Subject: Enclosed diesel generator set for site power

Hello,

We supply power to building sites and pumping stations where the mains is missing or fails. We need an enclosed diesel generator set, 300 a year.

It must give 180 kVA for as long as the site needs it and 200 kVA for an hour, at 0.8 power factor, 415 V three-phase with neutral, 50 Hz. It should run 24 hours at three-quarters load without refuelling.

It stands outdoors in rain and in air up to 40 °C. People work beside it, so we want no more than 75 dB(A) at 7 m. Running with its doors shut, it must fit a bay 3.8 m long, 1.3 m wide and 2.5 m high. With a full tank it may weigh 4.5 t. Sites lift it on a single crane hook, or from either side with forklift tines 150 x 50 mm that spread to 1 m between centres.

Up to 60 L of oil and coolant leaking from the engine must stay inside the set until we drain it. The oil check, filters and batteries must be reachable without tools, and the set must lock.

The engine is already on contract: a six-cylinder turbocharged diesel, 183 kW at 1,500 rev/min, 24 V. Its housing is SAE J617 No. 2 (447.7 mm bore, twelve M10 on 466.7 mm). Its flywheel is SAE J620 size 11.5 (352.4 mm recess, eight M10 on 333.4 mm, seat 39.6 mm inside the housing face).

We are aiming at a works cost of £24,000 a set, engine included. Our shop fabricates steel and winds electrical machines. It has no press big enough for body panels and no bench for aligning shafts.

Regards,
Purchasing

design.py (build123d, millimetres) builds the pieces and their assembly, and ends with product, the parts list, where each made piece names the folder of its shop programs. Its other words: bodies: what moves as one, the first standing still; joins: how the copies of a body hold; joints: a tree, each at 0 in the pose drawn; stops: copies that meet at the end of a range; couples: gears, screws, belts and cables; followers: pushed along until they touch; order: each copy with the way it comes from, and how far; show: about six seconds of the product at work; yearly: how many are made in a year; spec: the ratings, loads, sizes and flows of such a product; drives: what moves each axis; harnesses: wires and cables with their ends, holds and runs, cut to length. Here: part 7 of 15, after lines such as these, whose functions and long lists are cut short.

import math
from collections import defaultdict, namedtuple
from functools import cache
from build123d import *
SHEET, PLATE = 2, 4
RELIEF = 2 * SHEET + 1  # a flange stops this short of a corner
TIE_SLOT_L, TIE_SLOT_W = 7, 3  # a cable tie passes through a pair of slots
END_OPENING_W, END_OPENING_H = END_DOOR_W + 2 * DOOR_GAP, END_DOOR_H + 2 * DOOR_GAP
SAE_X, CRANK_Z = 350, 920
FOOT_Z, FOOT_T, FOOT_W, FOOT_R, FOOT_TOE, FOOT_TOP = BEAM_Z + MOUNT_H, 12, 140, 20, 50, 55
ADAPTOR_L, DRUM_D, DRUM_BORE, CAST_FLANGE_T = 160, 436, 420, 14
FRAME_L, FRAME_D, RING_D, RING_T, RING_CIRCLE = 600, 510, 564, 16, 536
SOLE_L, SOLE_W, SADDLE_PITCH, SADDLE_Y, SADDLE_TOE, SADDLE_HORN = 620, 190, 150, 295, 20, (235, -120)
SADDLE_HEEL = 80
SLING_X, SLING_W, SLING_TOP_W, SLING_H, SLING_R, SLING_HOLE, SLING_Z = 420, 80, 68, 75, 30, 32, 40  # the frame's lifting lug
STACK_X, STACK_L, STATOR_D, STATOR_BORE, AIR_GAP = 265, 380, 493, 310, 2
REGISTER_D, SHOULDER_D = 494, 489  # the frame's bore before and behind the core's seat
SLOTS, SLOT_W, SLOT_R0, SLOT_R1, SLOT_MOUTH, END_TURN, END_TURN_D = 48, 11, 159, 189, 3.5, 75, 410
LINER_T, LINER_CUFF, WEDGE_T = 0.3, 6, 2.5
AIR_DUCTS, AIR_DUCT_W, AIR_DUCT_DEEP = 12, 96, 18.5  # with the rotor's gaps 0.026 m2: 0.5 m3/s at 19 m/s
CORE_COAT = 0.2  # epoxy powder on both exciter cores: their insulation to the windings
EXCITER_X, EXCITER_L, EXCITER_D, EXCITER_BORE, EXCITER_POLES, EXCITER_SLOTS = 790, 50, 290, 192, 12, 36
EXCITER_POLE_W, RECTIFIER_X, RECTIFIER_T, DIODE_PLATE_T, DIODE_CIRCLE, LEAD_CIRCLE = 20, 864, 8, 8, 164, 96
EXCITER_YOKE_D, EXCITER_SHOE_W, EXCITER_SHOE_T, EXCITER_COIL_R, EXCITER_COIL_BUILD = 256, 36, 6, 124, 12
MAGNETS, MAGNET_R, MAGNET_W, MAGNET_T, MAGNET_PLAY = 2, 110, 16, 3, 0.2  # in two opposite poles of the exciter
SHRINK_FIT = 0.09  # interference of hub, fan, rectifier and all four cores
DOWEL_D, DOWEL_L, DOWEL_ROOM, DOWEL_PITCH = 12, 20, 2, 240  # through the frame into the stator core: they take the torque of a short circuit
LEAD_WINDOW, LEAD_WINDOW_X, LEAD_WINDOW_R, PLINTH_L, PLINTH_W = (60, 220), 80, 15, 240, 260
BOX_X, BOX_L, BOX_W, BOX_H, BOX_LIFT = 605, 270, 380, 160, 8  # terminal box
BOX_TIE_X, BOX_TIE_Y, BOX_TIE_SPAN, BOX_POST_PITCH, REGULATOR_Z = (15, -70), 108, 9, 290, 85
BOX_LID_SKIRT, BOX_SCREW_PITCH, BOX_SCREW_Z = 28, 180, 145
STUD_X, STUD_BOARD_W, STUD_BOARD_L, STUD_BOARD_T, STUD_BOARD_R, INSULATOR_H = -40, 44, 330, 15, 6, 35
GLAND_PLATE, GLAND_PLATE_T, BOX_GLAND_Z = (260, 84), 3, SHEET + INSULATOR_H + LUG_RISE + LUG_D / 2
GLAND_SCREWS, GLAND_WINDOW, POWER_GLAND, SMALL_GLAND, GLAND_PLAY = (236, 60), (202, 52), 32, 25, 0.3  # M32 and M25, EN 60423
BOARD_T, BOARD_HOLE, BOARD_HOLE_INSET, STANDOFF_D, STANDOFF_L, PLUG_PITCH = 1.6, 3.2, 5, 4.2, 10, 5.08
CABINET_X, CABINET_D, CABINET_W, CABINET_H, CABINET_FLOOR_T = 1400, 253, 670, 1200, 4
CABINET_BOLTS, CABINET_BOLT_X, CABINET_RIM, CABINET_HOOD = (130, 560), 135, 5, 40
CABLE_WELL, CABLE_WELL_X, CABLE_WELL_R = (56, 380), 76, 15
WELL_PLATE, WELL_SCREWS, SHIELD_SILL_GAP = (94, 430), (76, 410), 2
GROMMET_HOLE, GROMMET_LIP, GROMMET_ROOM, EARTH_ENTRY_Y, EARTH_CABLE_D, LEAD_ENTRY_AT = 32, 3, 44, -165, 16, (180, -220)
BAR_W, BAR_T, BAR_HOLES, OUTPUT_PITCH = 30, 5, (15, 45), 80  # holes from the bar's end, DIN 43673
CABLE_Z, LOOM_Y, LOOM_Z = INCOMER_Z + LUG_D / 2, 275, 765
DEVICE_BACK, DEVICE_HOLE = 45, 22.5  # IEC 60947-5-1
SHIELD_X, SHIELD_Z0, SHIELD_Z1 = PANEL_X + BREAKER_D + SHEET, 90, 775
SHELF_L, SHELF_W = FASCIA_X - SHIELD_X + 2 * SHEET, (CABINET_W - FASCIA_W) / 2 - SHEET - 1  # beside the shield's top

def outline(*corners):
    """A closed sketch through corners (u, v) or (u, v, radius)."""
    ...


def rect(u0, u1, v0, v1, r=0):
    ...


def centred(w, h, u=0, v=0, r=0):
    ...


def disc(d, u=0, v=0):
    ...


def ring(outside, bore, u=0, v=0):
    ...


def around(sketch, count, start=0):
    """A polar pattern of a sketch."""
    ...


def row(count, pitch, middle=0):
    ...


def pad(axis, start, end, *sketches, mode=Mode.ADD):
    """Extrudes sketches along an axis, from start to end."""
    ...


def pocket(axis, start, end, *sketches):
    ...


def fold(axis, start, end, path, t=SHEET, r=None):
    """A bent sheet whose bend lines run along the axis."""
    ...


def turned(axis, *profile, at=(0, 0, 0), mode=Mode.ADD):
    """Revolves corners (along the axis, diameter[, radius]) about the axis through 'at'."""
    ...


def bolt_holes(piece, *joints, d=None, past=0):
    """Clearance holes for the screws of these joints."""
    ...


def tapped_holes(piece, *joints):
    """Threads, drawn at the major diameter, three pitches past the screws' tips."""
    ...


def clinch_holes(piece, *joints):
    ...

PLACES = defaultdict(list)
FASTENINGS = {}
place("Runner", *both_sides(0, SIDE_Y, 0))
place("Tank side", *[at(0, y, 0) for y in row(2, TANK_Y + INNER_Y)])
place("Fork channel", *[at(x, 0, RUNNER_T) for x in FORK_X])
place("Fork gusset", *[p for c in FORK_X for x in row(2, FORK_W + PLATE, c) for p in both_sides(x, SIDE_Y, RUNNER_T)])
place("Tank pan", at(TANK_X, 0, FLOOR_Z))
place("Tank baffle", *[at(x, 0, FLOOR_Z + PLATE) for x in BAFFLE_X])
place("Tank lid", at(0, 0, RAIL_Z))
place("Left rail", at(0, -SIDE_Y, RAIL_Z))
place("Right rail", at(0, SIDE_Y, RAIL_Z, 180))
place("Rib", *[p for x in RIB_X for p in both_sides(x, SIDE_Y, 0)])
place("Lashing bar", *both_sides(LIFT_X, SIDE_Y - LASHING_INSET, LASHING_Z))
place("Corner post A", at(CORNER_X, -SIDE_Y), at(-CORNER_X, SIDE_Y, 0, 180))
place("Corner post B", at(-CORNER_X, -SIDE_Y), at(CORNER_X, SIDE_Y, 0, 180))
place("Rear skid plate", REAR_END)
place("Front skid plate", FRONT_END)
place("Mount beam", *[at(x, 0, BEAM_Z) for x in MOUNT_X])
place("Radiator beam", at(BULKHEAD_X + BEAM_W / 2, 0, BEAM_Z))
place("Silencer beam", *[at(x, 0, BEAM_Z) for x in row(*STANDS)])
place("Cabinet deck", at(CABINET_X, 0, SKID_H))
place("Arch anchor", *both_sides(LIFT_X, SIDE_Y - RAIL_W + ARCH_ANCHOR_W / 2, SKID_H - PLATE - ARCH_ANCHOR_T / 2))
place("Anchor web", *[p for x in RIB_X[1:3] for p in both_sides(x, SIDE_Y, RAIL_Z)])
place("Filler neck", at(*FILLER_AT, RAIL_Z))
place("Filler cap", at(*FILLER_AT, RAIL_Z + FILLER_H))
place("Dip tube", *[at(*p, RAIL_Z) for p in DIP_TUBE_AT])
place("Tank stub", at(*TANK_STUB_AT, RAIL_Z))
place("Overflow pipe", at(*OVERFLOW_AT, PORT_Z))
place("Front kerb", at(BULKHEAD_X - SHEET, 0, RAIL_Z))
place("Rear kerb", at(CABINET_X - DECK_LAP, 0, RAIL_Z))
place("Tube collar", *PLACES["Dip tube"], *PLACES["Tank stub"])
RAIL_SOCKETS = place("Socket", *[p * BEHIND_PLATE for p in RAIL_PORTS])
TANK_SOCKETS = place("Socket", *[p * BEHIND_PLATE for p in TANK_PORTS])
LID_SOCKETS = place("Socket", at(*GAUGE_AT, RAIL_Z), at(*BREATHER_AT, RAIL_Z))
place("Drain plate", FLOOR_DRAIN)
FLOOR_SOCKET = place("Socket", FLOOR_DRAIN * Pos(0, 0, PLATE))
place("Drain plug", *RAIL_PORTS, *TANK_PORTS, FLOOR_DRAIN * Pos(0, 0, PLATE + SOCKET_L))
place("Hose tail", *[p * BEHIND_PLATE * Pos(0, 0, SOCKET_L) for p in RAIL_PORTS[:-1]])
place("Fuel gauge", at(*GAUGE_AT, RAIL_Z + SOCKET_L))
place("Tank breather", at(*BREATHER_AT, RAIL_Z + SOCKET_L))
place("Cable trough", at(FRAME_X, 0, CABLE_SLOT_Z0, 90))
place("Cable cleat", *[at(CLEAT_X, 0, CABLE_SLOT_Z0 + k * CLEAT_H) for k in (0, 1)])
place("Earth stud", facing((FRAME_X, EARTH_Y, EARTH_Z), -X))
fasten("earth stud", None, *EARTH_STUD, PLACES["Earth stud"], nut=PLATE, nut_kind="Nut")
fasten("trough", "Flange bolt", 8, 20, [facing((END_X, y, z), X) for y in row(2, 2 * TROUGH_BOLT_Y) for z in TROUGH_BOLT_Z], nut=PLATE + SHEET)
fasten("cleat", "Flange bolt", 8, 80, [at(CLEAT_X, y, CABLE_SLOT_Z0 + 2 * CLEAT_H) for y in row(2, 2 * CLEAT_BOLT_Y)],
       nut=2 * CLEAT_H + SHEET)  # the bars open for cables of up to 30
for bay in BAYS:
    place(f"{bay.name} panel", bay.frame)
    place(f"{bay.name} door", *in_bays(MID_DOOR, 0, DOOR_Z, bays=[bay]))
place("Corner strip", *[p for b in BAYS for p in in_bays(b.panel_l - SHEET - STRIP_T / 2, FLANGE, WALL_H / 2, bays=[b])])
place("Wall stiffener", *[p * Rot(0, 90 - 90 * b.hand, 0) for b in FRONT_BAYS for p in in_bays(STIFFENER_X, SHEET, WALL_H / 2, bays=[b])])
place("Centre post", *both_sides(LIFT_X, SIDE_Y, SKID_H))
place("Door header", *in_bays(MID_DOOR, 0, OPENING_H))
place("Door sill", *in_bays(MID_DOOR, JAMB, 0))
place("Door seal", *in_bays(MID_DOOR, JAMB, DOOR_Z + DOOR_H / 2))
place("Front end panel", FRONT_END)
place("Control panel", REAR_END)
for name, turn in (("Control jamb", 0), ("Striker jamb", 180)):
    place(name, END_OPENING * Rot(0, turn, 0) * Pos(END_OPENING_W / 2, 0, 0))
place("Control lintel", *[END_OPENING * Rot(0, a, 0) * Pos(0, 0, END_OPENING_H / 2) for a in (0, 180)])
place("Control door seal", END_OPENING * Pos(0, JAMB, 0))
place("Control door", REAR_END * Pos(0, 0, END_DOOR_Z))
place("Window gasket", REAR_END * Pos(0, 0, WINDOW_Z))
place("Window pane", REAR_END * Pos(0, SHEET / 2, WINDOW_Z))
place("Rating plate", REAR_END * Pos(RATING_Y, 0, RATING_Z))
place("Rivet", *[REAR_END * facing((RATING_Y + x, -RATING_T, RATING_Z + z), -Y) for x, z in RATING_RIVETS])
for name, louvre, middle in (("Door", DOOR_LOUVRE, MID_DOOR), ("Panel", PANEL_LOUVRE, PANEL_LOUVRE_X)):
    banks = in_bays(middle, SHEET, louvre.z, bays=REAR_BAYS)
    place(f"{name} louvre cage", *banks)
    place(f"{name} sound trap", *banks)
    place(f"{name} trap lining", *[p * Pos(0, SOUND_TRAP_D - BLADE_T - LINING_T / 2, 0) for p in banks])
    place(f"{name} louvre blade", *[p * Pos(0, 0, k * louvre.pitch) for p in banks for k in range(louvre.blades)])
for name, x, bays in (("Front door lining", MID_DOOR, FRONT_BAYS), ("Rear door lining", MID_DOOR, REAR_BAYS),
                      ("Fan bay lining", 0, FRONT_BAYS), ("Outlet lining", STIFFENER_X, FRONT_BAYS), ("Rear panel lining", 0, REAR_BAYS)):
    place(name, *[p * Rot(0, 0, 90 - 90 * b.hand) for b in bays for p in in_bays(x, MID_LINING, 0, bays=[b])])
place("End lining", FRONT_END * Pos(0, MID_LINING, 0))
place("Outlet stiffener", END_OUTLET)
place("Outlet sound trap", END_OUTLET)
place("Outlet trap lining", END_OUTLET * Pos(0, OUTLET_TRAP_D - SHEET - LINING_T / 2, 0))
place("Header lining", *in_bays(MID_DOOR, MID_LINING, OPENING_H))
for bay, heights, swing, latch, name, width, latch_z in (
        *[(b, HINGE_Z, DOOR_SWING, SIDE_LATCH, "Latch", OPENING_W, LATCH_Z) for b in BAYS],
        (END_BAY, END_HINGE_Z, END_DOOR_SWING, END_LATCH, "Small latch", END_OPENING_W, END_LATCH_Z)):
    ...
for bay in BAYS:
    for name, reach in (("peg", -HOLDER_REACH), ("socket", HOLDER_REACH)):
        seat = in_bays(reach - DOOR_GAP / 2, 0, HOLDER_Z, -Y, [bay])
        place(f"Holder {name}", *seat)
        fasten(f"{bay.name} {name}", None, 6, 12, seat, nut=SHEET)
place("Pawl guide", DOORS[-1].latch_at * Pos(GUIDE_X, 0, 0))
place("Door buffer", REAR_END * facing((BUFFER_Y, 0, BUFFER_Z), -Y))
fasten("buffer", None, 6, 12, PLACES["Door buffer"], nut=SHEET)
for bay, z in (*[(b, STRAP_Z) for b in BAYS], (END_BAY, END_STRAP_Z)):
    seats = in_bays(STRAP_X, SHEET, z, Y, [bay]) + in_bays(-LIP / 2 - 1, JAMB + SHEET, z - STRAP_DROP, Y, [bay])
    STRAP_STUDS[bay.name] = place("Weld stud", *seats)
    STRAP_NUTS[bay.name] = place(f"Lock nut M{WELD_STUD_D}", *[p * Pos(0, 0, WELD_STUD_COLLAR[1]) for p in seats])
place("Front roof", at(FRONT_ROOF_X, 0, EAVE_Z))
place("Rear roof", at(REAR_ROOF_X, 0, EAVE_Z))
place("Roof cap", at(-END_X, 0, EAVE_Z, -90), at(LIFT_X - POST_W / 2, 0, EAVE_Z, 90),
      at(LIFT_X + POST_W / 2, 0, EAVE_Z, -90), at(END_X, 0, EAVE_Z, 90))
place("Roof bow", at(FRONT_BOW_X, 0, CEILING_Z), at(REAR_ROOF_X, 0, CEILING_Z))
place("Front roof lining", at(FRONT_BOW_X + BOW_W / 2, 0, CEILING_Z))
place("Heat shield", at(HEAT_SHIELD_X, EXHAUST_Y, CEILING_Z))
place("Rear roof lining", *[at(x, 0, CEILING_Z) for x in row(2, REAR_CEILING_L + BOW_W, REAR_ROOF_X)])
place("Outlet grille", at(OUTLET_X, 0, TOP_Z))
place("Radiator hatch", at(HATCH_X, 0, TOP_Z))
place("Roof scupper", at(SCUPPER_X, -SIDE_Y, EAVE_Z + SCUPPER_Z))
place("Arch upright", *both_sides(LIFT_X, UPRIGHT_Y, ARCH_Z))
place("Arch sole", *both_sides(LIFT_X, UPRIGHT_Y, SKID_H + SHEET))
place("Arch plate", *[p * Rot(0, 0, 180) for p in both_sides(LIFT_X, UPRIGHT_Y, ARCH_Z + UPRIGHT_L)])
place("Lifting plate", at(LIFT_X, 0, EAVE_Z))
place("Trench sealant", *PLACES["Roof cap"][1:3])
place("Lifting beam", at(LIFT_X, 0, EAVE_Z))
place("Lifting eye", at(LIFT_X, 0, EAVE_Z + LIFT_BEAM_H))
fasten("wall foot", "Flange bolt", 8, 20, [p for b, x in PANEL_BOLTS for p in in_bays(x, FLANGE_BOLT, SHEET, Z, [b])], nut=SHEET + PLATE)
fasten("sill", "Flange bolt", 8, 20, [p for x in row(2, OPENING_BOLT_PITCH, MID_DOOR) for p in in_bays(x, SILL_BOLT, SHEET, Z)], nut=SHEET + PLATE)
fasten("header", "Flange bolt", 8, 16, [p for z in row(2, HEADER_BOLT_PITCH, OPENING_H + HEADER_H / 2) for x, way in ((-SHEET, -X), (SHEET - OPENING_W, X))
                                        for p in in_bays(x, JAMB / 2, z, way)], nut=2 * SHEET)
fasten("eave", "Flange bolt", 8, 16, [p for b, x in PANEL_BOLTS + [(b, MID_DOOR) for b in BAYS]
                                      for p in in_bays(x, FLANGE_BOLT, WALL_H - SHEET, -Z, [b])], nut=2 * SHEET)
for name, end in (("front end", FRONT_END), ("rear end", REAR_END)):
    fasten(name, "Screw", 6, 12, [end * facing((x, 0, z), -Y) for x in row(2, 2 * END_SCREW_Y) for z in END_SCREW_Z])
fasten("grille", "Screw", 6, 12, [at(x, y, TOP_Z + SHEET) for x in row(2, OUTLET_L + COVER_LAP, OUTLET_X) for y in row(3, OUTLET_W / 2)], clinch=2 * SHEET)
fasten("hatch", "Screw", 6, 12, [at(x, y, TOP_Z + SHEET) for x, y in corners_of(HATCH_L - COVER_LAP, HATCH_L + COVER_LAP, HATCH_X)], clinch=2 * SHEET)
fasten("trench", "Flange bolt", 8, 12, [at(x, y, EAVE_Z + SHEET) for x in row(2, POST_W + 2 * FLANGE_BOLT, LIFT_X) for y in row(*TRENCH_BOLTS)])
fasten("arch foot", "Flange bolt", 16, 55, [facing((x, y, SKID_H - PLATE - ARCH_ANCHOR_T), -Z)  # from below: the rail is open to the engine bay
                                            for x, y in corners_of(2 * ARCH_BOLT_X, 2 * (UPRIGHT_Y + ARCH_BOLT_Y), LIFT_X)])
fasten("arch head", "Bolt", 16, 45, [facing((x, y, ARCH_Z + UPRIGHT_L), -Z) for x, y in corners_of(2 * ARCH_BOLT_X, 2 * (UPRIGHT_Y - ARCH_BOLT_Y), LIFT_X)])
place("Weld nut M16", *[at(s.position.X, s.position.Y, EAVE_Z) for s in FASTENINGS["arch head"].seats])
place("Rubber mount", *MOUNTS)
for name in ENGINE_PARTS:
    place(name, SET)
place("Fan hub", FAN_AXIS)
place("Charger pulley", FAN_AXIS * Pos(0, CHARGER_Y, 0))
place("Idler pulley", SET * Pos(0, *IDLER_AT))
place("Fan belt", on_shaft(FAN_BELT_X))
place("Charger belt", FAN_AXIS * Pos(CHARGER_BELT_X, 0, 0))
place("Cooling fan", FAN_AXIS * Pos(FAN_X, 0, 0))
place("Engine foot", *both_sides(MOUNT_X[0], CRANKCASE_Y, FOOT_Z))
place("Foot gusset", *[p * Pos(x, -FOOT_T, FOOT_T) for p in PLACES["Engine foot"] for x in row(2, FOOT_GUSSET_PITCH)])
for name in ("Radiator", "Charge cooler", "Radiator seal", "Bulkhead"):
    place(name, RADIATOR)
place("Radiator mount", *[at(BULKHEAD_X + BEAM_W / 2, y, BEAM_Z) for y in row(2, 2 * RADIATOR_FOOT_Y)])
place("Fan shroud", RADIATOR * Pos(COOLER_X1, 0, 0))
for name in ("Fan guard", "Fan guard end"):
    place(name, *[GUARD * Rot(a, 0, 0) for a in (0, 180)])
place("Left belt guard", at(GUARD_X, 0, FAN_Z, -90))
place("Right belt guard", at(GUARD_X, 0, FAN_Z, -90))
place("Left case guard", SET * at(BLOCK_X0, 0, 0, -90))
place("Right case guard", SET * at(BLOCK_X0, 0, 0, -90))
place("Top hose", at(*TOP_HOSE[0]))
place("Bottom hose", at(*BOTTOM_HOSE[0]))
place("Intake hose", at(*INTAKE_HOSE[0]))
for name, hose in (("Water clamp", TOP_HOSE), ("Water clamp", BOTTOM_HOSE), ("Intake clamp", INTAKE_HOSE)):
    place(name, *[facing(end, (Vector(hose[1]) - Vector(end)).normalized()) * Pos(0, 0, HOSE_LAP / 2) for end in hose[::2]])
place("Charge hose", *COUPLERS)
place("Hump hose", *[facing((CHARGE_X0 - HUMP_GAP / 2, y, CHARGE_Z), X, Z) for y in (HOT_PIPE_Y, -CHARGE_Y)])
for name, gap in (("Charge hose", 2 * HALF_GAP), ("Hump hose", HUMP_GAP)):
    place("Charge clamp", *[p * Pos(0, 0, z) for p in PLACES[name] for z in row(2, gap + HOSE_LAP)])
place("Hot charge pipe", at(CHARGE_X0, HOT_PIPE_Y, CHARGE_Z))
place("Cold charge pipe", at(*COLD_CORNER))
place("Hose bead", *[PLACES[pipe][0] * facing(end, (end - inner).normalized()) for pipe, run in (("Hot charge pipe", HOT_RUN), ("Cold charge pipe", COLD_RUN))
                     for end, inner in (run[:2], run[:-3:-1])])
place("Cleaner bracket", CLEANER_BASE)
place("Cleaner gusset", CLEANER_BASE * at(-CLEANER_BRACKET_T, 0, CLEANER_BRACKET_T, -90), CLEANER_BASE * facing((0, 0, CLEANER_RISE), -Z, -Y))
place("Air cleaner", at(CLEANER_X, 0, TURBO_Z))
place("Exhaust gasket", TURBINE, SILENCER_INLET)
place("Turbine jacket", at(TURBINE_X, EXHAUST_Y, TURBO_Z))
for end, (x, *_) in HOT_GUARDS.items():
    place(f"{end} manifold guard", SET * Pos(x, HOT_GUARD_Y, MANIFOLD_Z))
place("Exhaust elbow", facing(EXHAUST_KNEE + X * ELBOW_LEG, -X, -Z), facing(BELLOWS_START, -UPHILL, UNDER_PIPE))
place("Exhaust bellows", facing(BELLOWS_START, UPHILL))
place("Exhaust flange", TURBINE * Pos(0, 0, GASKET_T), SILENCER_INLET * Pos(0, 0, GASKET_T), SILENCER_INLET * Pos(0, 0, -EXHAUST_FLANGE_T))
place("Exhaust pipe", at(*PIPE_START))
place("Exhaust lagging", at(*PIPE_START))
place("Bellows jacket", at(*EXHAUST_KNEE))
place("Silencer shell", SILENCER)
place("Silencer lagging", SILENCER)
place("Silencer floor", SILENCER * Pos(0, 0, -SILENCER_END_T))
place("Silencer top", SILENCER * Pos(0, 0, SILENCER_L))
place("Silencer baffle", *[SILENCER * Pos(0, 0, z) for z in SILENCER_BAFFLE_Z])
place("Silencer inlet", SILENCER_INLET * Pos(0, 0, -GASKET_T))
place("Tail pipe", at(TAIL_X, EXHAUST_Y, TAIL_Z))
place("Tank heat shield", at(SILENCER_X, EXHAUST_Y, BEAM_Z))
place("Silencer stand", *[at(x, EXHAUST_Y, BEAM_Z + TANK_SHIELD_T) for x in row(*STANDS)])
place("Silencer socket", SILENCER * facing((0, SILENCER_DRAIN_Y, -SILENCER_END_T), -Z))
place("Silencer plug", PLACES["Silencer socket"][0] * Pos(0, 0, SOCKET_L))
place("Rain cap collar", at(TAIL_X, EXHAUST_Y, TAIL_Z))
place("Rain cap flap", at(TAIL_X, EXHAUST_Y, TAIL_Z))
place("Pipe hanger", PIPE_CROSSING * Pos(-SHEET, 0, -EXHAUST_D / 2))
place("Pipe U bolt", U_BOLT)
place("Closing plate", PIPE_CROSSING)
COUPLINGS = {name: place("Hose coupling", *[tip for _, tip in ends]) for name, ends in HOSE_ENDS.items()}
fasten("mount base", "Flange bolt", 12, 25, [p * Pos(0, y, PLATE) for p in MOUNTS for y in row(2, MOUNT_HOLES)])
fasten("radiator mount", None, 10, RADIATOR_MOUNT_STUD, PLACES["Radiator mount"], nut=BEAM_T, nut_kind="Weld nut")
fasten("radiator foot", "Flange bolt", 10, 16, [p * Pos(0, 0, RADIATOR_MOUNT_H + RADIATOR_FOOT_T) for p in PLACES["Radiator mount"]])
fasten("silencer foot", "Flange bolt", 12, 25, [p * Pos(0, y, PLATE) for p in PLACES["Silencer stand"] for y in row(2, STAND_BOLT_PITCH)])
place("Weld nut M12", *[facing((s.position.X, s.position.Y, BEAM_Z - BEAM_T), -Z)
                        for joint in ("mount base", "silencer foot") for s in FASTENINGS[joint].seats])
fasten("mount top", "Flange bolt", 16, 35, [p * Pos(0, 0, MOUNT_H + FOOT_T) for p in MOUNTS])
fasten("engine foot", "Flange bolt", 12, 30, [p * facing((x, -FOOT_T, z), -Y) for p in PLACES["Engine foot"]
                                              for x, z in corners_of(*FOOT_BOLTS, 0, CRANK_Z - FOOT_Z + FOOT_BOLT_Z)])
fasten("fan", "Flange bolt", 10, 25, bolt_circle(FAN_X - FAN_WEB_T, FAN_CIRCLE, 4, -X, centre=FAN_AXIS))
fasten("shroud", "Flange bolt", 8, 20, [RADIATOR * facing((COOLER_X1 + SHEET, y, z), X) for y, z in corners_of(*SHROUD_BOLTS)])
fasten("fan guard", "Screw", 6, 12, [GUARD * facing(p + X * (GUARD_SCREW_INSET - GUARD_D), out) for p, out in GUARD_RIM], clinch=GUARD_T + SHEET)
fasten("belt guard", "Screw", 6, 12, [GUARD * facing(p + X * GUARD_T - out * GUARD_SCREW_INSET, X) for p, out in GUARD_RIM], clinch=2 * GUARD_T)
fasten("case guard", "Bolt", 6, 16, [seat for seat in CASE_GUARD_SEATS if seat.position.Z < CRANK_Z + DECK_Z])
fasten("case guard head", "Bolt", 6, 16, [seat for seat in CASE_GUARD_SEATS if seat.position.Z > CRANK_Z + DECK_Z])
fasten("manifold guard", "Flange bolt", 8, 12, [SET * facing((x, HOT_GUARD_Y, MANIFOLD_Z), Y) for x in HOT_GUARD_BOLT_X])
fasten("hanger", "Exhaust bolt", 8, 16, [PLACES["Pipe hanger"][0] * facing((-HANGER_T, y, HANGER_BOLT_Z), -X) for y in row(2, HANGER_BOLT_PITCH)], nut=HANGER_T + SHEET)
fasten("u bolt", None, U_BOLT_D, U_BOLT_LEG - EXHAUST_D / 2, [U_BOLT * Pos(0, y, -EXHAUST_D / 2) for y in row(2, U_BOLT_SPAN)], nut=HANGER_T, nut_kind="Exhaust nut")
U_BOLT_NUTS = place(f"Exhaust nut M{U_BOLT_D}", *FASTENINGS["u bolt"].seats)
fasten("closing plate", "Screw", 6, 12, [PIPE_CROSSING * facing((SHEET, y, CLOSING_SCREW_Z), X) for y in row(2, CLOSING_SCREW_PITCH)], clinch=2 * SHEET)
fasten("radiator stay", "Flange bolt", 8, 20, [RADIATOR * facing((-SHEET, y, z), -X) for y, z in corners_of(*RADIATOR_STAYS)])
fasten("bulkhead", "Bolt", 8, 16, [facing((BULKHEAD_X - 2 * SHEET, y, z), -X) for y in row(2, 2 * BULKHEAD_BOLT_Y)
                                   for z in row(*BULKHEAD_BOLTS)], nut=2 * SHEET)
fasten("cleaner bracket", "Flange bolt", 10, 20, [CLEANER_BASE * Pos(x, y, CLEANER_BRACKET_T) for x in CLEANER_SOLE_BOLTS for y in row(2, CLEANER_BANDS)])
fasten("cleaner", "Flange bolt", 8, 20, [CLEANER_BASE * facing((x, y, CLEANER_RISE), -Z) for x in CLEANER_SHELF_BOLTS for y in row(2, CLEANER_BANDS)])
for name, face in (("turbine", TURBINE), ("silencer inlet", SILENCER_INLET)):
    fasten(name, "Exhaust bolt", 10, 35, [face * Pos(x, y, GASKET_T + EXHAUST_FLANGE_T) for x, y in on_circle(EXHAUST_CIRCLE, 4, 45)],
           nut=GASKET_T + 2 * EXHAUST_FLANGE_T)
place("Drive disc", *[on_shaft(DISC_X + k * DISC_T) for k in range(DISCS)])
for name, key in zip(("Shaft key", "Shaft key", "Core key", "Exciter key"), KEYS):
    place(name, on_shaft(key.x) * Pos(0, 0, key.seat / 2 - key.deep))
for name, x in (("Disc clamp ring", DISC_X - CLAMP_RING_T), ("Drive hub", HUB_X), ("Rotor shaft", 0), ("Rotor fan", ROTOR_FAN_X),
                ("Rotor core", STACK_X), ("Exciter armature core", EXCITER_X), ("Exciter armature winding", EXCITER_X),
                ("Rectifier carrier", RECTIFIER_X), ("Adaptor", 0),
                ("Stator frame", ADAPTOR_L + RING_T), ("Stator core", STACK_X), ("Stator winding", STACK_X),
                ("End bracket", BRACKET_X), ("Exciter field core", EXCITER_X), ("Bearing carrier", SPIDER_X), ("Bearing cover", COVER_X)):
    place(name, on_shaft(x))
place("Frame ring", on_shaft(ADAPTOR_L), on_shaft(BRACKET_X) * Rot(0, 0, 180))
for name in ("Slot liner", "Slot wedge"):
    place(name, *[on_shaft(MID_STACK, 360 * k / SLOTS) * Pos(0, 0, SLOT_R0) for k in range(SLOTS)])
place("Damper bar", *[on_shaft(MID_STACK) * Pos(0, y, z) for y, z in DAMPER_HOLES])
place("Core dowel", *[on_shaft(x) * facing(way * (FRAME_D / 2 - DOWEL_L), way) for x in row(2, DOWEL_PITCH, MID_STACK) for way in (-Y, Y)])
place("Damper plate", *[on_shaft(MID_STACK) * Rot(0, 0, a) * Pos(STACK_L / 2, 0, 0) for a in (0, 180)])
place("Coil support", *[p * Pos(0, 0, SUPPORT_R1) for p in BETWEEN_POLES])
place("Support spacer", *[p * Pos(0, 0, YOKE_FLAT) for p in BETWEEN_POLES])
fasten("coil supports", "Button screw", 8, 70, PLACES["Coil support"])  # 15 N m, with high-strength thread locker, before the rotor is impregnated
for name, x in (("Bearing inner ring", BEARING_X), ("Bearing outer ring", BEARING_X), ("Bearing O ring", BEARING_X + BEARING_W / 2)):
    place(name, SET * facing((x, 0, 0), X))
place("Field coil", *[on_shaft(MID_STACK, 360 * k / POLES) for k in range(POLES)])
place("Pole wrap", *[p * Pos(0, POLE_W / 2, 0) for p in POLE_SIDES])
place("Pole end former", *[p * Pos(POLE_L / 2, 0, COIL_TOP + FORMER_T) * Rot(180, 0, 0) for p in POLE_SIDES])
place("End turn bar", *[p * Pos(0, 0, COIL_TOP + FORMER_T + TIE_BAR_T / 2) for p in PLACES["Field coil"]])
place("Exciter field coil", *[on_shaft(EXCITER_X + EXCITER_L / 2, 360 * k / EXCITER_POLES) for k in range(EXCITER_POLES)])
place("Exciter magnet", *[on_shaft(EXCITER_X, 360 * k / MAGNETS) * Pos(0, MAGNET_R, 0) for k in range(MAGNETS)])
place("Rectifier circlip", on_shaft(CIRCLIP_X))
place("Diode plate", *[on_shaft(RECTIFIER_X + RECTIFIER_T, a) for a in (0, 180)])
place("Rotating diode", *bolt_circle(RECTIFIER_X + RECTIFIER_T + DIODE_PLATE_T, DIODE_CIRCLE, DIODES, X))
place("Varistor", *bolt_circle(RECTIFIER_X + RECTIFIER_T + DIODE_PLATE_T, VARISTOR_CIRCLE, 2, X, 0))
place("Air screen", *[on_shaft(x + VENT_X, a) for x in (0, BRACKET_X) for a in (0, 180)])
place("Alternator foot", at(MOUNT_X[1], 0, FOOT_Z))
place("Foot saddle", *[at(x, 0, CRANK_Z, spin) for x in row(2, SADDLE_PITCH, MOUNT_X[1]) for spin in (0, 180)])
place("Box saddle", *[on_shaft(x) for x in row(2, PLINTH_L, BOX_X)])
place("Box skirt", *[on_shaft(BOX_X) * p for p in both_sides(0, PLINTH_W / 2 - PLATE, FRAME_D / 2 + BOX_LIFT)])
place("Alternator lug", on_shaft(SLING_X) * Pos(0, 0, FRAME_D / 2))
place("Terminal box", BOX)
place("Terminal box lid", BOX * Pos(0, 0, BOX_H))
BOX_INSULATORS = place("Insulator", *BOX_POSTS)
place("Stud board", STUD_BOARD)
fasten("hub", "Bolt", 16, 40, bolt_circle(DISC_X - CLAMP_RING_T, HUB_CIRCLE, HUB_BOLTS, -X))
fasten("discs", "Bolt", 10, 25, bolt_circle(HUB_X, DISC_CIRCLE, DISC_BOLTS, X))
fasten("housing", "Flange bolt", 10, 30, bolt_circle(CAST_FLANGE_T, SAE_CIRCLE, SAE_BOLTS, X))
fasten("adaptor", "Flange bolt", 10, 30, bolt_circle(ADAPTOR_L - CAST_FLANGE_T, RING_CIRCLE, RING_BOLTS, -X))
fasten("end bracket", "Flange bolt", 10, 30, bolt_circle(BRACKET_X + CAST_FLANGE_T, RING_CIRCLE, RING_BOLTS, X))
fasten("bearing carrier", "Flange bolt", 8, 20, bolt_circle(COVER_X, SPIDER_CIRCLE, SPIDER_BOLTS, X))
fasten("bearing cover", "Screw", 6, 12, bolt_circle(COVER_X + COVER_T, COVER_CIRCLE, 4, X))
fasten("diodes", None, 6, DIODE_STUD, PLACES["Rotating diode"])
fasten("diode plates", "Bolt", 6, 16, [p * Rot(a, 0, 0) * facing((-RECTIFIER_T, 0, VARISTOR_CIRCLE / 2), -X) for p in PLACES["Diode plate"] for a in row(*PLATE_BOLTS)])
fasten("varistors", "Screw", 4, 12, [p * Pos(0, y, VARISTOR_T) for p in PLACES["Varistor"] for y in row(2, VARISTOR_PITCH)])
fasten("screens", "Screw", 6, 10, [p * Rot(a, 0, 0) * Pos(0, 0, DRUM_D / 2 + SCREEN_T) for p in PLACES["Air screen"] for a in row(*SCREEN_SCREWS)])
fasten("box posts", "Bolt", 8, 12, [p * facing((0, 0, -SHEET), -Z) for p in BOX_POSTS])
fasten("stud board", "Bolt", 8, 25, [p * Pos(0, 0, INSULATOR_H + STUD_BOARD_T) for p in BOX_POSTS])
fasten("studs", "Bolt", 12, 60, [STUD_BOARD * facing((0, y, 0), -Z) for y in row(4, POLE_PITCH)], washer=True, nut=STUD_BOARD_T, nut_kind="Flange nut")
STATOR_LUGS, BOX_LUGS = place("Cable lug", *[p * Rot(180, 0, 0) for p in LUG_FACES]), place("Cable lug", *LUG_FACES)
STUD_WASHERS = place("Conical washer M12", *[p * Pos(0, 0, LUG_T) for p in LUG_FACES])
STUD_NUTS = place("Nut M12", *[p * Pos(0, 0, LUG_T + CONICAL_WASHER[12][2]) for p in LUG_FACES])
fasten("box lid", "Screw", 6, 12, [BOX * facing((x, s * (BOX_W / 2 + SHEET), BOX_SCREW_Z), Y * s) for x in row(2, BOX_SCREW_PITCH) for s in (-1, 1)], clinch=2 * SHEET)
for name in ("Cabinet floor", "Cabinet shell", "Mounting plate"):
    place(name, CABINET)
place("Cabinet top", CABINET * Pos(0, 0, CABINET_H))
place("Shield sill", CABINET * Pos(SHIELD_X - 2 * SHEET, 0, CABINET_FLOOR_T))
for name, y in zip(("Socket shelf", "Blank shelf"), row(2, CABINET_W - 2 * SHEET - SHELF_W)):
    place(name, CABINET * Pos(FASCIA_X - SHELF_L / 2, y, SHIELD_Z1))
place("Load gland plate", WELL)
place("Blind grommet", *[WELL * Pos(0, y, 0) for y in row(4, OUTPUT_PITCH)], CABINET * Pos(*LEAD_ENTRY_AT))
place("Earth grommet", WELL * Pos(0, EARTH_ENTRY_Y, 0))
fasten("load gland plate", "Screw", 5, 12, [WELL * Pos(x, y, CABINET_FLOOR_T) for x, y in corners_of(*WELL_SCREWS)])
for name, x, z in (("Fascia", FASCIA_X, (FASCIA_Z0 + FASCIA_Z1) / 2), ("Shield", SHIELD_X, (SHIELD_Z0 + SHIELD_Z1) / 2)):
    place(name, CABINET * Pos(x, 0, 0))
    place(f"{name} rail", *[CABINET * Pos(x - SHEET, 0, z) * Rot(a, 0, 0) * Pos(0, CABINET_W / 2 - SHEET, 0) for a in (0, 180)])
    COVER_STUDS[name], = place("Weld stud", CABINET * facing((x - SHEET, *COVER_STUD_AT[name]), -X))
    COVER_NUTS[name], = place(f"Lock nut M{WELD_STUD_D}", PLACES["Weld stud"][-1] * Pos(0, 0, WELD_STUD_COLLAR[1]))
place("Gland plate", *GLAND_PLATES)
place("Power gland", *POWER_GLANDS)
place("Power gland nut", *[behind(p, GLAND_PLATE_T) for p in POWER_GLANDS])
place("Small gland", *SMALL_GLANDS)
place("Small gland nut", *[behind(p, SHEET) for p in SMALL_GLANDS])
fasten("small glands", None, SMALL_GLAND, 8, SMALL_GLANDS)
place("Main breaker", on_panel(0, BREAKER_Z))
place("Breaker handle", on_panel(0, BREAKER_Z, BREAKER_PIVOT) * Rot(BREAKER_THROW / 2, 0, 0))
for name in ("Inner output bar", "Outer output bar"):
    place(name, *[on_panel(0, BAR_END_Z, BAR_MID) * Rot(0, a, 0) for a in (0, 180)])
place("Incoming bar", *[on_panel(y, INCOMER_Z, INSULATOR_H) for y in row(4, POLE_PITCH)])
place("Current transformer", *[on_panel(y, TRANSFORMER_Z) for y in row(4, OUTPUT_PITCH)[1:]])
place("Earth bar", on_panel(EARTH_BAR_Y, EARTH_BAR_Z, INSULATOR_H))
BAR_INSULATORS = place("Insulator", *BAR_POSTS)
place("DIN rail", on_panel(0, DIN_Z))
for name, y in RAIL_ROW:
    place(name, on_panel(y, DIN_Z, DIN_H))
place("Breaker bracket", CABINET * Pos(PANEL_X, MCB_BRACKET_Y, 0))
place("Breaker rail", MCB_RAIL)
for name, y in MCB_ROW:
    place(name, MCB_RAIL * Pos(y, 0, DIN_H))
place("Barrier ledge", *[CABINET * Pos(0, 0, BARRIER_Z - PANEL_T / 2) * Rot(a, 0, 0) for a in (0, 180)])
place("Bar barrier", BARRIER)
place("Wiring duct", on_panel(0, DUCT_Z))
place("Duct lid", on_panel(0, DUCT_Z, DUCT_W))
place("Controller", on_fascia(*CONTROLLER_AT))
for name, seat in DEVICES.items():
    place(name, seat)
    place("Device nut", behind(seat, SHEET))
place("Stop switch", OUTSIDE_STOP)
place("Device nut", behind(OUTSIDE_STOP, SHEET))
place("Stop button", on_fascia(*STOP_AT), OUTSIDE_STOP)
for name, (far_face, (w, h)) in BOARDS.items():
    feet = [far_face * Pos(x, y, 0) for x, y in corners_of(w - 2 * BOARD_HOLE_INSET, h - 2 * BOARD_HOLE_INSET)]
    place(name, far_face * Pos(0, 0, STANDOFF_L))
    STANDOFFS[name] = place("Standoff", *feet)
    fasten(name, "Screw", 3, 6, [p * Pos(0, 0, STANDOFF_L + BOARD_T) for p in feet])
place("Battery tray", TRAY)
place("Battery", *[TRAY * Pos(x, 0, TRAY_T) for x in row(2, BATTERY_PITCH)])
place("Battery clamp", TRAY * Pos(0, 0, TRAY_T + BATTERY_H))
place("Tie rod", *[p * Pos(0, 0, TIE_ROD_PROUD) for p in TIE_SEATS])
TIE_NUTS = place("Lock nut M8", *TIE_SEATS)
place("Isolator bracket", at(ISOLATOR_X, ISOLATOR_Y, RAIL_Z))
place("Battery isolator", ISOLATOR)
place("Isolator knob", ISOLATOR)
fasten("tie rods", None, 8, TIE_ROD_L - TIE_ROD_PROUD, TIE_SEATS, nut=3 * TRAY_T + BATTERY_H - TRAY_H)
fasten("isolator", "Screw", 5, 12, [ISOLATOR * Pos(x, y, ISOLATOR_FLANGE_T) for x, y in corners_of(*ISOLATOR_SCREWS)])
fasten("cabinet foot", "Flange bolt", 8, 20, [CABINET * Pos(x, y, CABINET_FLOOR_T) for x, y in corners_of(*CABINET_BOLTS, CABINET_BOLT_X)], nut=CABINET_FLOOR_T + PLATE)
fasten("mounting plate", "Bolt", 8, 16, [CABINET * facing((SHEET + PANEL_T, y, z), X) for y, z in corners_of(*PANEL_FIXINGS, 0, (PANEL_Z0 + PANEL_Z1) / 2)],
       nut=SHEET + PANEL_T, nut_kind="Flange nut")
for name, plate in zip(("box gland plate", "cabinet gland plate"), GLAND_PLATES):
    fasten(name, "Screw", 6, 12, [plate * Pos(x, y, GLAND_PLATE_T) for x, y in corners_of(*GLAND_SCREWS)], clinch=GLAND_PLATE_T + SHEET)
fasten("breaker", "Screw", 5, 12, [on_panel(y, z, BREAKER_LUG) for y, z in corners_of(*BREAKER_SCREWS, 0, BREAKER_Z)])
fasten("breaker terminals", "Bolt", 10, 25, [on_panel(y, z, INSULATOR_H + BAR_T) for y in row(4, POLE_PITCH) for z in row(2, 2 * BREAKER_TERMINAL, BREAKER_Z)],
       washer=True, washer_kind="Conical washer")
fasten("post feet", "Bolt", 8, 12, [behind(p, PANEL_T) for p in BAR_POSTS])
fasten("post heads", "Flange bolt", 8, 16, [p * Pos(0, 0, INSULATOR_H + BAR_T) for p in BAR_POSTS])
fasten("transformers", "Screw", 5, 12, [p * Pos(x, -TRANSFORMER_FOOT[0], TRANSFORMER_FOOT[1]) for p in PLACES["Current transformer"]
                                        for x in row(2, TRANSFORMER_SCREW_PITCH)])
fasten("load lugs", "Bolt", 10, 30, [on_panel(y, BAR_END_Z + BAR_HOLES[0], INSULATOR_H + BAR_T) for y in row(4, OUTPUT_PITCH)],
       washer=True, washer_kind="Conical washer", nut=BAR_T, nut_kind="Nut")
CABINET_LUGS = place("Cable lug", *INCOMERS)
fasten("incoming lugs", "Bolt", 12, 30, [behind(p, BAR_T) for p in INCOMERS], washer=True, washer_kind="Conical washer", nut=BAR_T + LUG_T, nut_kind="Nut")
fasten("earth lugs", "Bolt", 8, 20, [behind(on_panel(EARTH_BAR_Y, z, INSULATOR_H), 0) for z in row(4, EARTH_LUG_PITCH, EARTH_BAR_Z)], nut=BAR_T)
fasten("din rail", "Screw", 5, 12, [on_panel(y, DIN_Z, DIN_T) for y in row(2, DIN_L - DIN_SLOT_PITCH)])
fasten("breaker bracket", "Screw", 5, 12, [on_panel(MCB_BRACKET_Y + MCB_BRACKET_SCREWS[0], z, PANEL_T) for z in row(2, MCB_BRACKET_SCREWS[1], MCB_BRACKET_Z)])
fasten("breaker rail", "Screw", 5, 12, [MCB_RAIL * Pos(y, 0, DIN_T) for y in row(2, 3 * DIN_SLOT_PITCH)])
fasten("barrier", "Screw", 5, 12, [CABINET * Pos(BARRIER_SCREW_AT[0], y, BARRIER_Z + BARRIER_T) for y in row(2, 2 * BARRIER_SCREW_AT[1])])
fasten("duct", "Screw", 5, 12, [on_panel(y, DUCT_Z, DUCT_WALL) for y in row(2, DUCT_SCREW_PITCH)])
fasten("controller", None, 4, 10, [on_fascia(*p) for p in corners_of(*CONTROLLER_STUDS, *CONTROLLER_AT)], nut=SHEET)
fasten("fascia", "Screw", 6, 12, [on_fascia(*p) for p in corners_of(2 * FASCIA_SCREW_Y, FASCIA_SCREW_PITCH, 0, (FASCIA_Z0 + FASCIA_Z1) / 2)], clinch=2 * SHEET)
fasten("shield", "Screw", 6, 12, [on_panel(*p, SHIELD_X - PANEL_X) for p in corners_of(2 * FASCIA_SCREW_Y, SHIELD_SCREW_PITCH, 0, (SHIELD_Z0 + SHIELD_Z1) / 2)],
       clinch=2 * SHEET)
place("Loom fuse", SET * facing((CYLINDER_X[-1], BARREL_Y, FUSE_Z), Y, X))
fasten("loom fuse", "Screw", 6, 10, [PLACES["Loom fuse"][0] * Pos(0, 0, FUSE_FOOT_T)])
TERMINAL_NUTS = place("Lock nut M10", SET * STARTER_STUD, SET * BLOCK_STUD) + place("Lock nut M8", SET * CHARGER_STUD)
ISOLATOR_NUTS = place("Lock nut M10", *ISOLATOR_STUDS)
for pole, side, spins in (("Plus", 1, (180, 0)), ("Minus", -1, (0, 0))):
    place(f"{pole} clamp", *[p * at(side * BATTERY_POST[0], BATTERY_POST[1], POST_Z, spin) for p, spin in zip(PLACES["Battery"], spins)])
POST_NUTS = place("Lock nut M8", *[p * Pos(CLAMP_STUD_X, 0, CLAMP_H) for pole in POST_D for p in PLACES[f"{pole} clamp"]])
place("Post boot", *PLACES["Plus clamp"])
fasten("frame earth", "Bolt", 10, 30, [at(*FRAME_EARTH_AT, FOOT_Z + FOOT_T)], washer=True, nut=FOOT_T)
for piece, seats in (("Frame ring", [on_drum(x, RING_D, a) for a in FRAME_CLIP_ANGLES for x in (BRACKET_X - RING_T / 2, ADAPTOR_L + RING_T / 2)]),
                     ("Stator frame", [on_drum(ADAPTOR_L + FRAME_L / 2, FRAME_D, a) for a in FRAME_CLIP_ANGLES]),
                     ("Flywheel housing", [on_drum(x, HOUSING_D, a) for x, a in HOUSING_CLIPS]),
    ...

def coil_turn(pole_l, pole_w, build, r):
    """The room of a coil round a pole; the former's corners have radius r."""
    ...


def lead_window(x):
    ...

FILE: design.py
def dowel_seats(piece):
    """Where the dowels' tips lie in a piece; z points outward."""
    return [PLACES[piece][0].inverse() * p for p in PLACES["Core dowel"]]


def dowel_holes(piece):
    section = Plane.XZ.location * outline((0, DOWEL_L), (DOWEL_D / 2, DOWEL_L), (DOWEL_D / 2, -DOWEL_ROOM), (0, -DOWEL_ROOM - 0.3 * DOWEL_D))
    for seat in dowel_seats(piece):
        revolve(seat * section, seat.z_axis, mode=Mode.SUBTRACT)


def make_core_dowel():
    with BuildPart() as part:
        pad("Z", 0, DOWEL_L, disc(DOWEL_D))
    return part.part


FRAME_SHOULDER = STACK_X - ADAPTOR_L - RING_T


def make_stator_frame():
    """Rings, saddles and plinth are welded on first; then it is stress relieved, and seat and both registers are bored in one setting.
    The rear bore leads the core into the heated frame, down to the shoulder; the dowels are drilled and reamed in place."""
    length = FRAME_L - 2 * RING_T
    with BuildPart() as part:
        pad("X", 0, length, ring(FRAME_D, SHOULDER_D))
        pocket("X", FRAME_SHOULDER, length, disc(STATOR_D))
        pocket("X", FRAME_SHOULDER + STACK_L, length, disc(REGISTER_D))
        pocket("Z", 0, FRAME_D, lead_window(BOX_X - ADAPTOR_L - RING_T))
        tapped_holes("Stator frame", "Stator frame clips")
        dowel_holes("Stator frame")
    return part.part


def make_frame_ring():
    """Faced, bored and tapped after it is welded to the frame."""
    with BuildPart() as part:
        pad("X", 0, RING_T, ring(RING_D, REGISTER_D))
        tapped_holes("Frame ring", "adaptor", "Frame ring clips")
    return part.part


def make_foot_saddle():
    base = FOOT_Z + FOOT_T - CRANK_Z
    with BuildPart() as part:
        pad("X", -FOOT_T / 2, FOOT_T / 2, outline((SADDLE_HEEL, base), (SADDLE_Y, base), (SADDLE_Y, base + SADDLE_TOE), SADDLE_HORN, (SADDLE_HEEL, SADDLE_HORN[1])))
        pocket("X", -FOOT_T, FOOT_T, disc(FRAME_D))
    return part.part


def make_alternator_foot():
    with BuildPart() as part:
        pad("Z", 0, FOOT_T, centred(SOLE_W, SOLE_L, r=FOOT_T))
        bolt_holes("Alternator foot", "mount top", "frame earth")
    return part.part


def make_box_saddle():
    top = FRAME_D / 2 + BOX_LIFT
    with BuildPart() as part:
        pad("X", -PLATE / 2, PLATE / 2, rect(-PLINTH_W / 2, PLINTH_W / 2, FRAME_D / 4, top))
        pocket("X", -PLATE, PLATE, disc(FRAME_D))
    return part.part


def make_box_skirt():
    """Closes the side of the plinth round the stator's leads."""
    radius = FRAME_D / 2
    drop = radius + BOX_LIFT - math.sqrt(radius ** 2 - (PLINTH_W / 2 - 2 * PLATE) ** 2)
    with BuildPart() as part:
        pad("Y", 0, PLATE, centred(PLINTH_L - PLATE, drop, 0, -drop / 2))
    return part.part


def make_alternator_lug():
    foot, head = SLING_W / 2, SLING_TOP_W / 2
    with BuildPart() as part:
        pad("Y", -FOOT_T / 2, FOOT_T / 2, outline((-foot, 0), (foot, 0), (head, SLING_H, SLING_R), (-head, SLING_H, SLING_R)))
        pocket("Y", -FOOT_T, FOOT_T, disc(SLING_HOLE, 0, SLING_Z))
    return part.part


def stator_stack(outside):
    tip, mouth, half = SLOT_R0 - WEDGE_T, SLOT_MOUTH / 2, SLOT_W / 2
    flank = [(STATOR_BORE / 2 - 1, mouth), (tip, mouth), (tip, half), (SLOT_R1, half)]
    with BuildPart() as part:
        pad("X", 0, STACK_L, ring(outside, STATOR_BORE))
        pocket("X", 0, STACK_L, *around(centred(2 * AIR_DUCT_DEEP, AIR_DUCT_W, STATOR_D / 2, 0, 2), AIR_DUCTS, 180 / AIR_DUCTS))
        pocket("X", 0, STACK_L, *around(outline(*flank, *[(u, -v) for u, v in flank[::-1]]), SLOTS))
    return part.part


def make_stator_core():
    with BuildPart() as part:
        add(stator_stack(STATOR_D + SHRINK_FIT))
        dowel_holes("Stator core")
    return part.part


def make_slot_liner():
    end, half, floor = STACK_L / 2 + LINER_CUFF, SLOT_W / 2, SLOT_R1 - SLOT_R0
    with BuildPart() as part:
        fold("X", -end, end, [(half, -WEDGE_T), (half, floor), (-half, floor), (-half, -WEDGE_T)], LINER_T)
    return part.part


def make_slot_wedge():
    with BuildPart() as part:
        pad("Z", -WEDGE_T, 0, centred(STACK_L + 2 * LINER_CUFF, SLOT_W - 2 * LINER_T))
    return part.part


def make_stator_winding():
    """Three phases in star, 24 turns each, and an auxiliary winding of 6 turns that feeds the regulator."""
    half, floor = SLOT_W / 2 - LINER_T, SLOT_R1 - 2 * LINER_T
    with BuildPart() as part:
        for x0, x1 in ((-END_TURN, -10), (STACK_L + 10, STACK_L + END_TURN)):
            turned("X", (x0, 2 * SLOT_R0 + 1), (x0, END_TURN_D, 12), (x1, END_TURN_D, 12), (x1, 2 * SLOT_R0 + 1))
        pad("X", -10, STACK_L + 10, *around(rect(SLOT_R0, floor, -half, half), SLOTS))
    return part.part


def make_exciter_field_core(outside=EXCITER_D + SHRINK_FIT):
    bore = EXCITER_BORE / 2
    with BuildPart() as part:
        pad("X", 0, EXCITER_L, ring(outside, EXCITER_YOKE_D))
        pad("X", 0, EXCITER_L, *around(rect(bore, EXCITER_YOKE_D / 2 + 2, -EXCITER_POLE_W / 2, EXCITER_POLE_W / 2), EXCITER_POLES))
        pad("X", 0, EXCITER_L, *around(rect(bore - 4, bore + EXCITER_SHOE_T, *row(2, EXCITER_SHOE_W)), EXCITER_POLES))
        pocket("X", 0, EXCITER_L, disc(EXCITER_BORE))
        pocket("X", 0, EXCITER_L, *around(rect(MAGNET_R, MAGNET_R + MAGNET_T + MAGNET_PLAY, *row(2, MAGNET_W + MAGNET_PLAY)), MAGNETS))
    return part.part


def make_exciter_magnet():
    """With no field current, the magnets raise some 15 V in the auxiliary winding, from which the regulator builds up."""
    with BuildPart() as part:
        pad("X", 0, EXCITER_L, rect(0, MAGNET_T, *row(2, MAGNET_W)))
    return part.part


def make_exciter_field_coil():
    with BuildPart() as part:
        pad("Z", EXCITER_BORE / 2 + EXCITER_SHOE_T + CORE_COAT, EXCITER_COIL_R, coil_turn(EXCITER_L, EXCITER_POLE_W + 2 * CORE_COAT, EXCITER_COIL_BUILD, 3))
    return part.part


def gland_window(z):
    return centred(*GLAND_WINDOW, 0, z, 8)


def make_terminal_box():
    x, y = BOX_L / 2, BOX_W / 2
    with BuildPart() as part:
        fold("X", RELIEF - x, x - RELIEF, [(-y, BOX_H), (-y, 0), (y, 0), (y, BOX_H)])
        fold("Y", RELIEF - y, y - RELIEF, [(-x, BOX_H), (-x, 0), (x, 0), (x, BOX_H)])
        pocket("Z", BOX_H - 3, BOX_H, *[centred(BOX_L, 2 * SHEET, 0, v) for v in (-y, y)])  # clears the lid's bends
        pocket("Z", 0, SHEET, lead_window(0))
        pocket("Z", 0, SHEET, *[centred(TIE_SLOT_L, TIE_SLOT_W, u, v) for u in BOX_TIE_X for side in (-1, 1) for v in row(2, BOX_TIE_SPAN, side * BOX_TIE_Y)])
        pocket("X", x - SHEET, x, gland_window(BOX_GLAND_Z))
        bolt_holes("Terminal box", "box posts")
        clinch_holes("Terminal box", "box lid", "box gland plate")
        standoff_holes("Terminal box", "Regulator board")
    return part.part


def make_terminal_box_lid():
    y = BOX_W / 2 + SHEET
    with BuildPart() as part:
        fold("X", -BOX_L / 2, BOX_L / 2, [(y, -BOX_LID_SKIRT), (y, SHEET), (-y, SHEET), (-y, -BOX_LID_SKIRT)])
        bolt_holes("Terminal box lid", "box lid")
    return part.part


def make_stud_board():
    with BuildPart() as part:
        pad("Z", 0, STUD_BOARD_T, centred(STUD_BOARD_W, STUD_BOARD_L, r=STUD_BOARD_R))
        bolt_holes("Stud board", "stud board", "studs")
    return part.part


# ==== Cabinet, switchgear and batteries

def standoff_holes(piece, board):
    seats = [PLACES[piece][0].inverse() * seat for seat in FASTENINGS[board].seats]
    extrude([seat * disc(STANDOFF_D) for seat in seats], amount=-STANDOFF_L - BOARD_T, mode=Mode.SUBTRACT)


def cabinet_floor_blank():
    with BuildPart() as part:
        pad("Z", 0, CABINET_FLOOR_T, rect(-CABINET_RIM, CABINET_D - CABINET_RIM, *row(2, CABINET_W + 2 * CABINET_RIM), 4))
        pocket("Z", 0, CABINET_FLOOR_T, centred(*CABLE_WELL, CABLE_WELL_X, 0, CABLE_WELL_R), disc(GROMMET_HOLE, *LEAD_ENTRY_AT))
        bolt_holes("Cabinet floor", "cabinet foot")
    return part.part


def make_cabinet_floor():
    with BuildPart() as part:
        add(cabinet_floor_blank())
        tapped_holes("Cabinet floor", "load gland plate")
    return part.part


def make_load_gland_plate():
    """Shuts the cable well under the bars; aluminium, as each phase has a hole of its own."""
    with BuildPart() as part:
        pad("Z", 0, CABINET_FLOOR_T, centred(*WELL_PLATE, r=5))
        pocket("Z", 0, CABINET_FLOOR_T, *[disc(GROMMET_HOLE, 0, y) for y in (EARTH_ENTRY_Y, *row(4, OUTPUT_PITCH))])
        bolt_holes("Load gland plate", "load gland plate")
    return part.part


def make_blind_grommet():
    """Its membrane stays shut until a cable is pushed through."""
    lip, top, bore = GROMMET_HOLE + 2 * GROMMET_LIP, CABINET_FLOOR_T + GROMMET_LIP, GROMMET_HOLE - 2 * GROMMET_LIP
    with BuildPart() as part:
        turned("Z", (-GROMMET_LIP, bore), (-GROMMET_LIP, GROMMET_HOLE - 1), (0, GROMMET_HOLE + GROMMET_LIP), (0, GROMMET_HOLE), (CABINET_FLOOR_T, GROMMET_HOLE),
               (CABINET_FLOOR_T, lip), (top, lip, 1.5), (top, 0), (top - SHEET, 0), (top - SHEET, bore))
    return part.part


def make_earth_grommet():
    with BuildPart() as part:
        add(make_blind_grommet())
        pocket("Z", 0, CABINET_FLOOR_T + GROMMET_LIP, disc(EARTH_CABLE_D))
    return part.part


def make_shield_sill():
    """Welded to floor and walls: it closes the bars' compartment under the shield."""
    with BuildPart() as part:
        pad("X", 0, SHEET, rect(*row(2, CABINET_W - 2 * SHEET), 0, SHIELD_Z0 - CABINET_FLOOR_T - SHIELD_SILL_GAP))
    return part.part


def make_blank_shelf():
    """Closes the gap between the shield's top and the wall."""
    with BuildPart() as part:
        pad("Z", 0, SHEET, centred(SHELF_L, SHELF_W, r=SHEET))
    return part.part


def make_socket_shelf():
    """The transfer plug hangs under it, in front of the shield; its lead leaves through the floor, so the door shuts."""
    with BuildPart() as part:
        add(make_blank_shelf())
        pocket("Z", 0, SHEET, disc(DEVICE_HOLE))
    return part.part


def make_cabinet_shell():
    y, lip = CABINET_W / 2, END_OPENING_W / 2
    with BuildPart() as part:
        fold("Z", CABINET_FLOOR_T, CABINET_H, [(CABINET_D, lip), (CABINET_D, y), (0, y), (0, -y), (CABINET_D, -y), (CABINET_D, -lip)])
        pocket("X", 0, SHEET, gland_window(CABLE_Z))
        bolt_holes("Cabinet shell", "mounting plate")
        bolt_holes("Cabinet shell", "small glands", d=SMALL_GLAND + GLAND_PLAY)
        clinch_holes("Cabinet shell", "cabinet gland plate")
    return part.part


def make_cabinet_top():
    with BuildPart() as part:
        pad("Z", 0, SHEET, rect(0, CABINET_D + CABINET_HOOD, -CABINET_W / 2, CABINET_W / 2, 2 * SHEET))
    return part.part
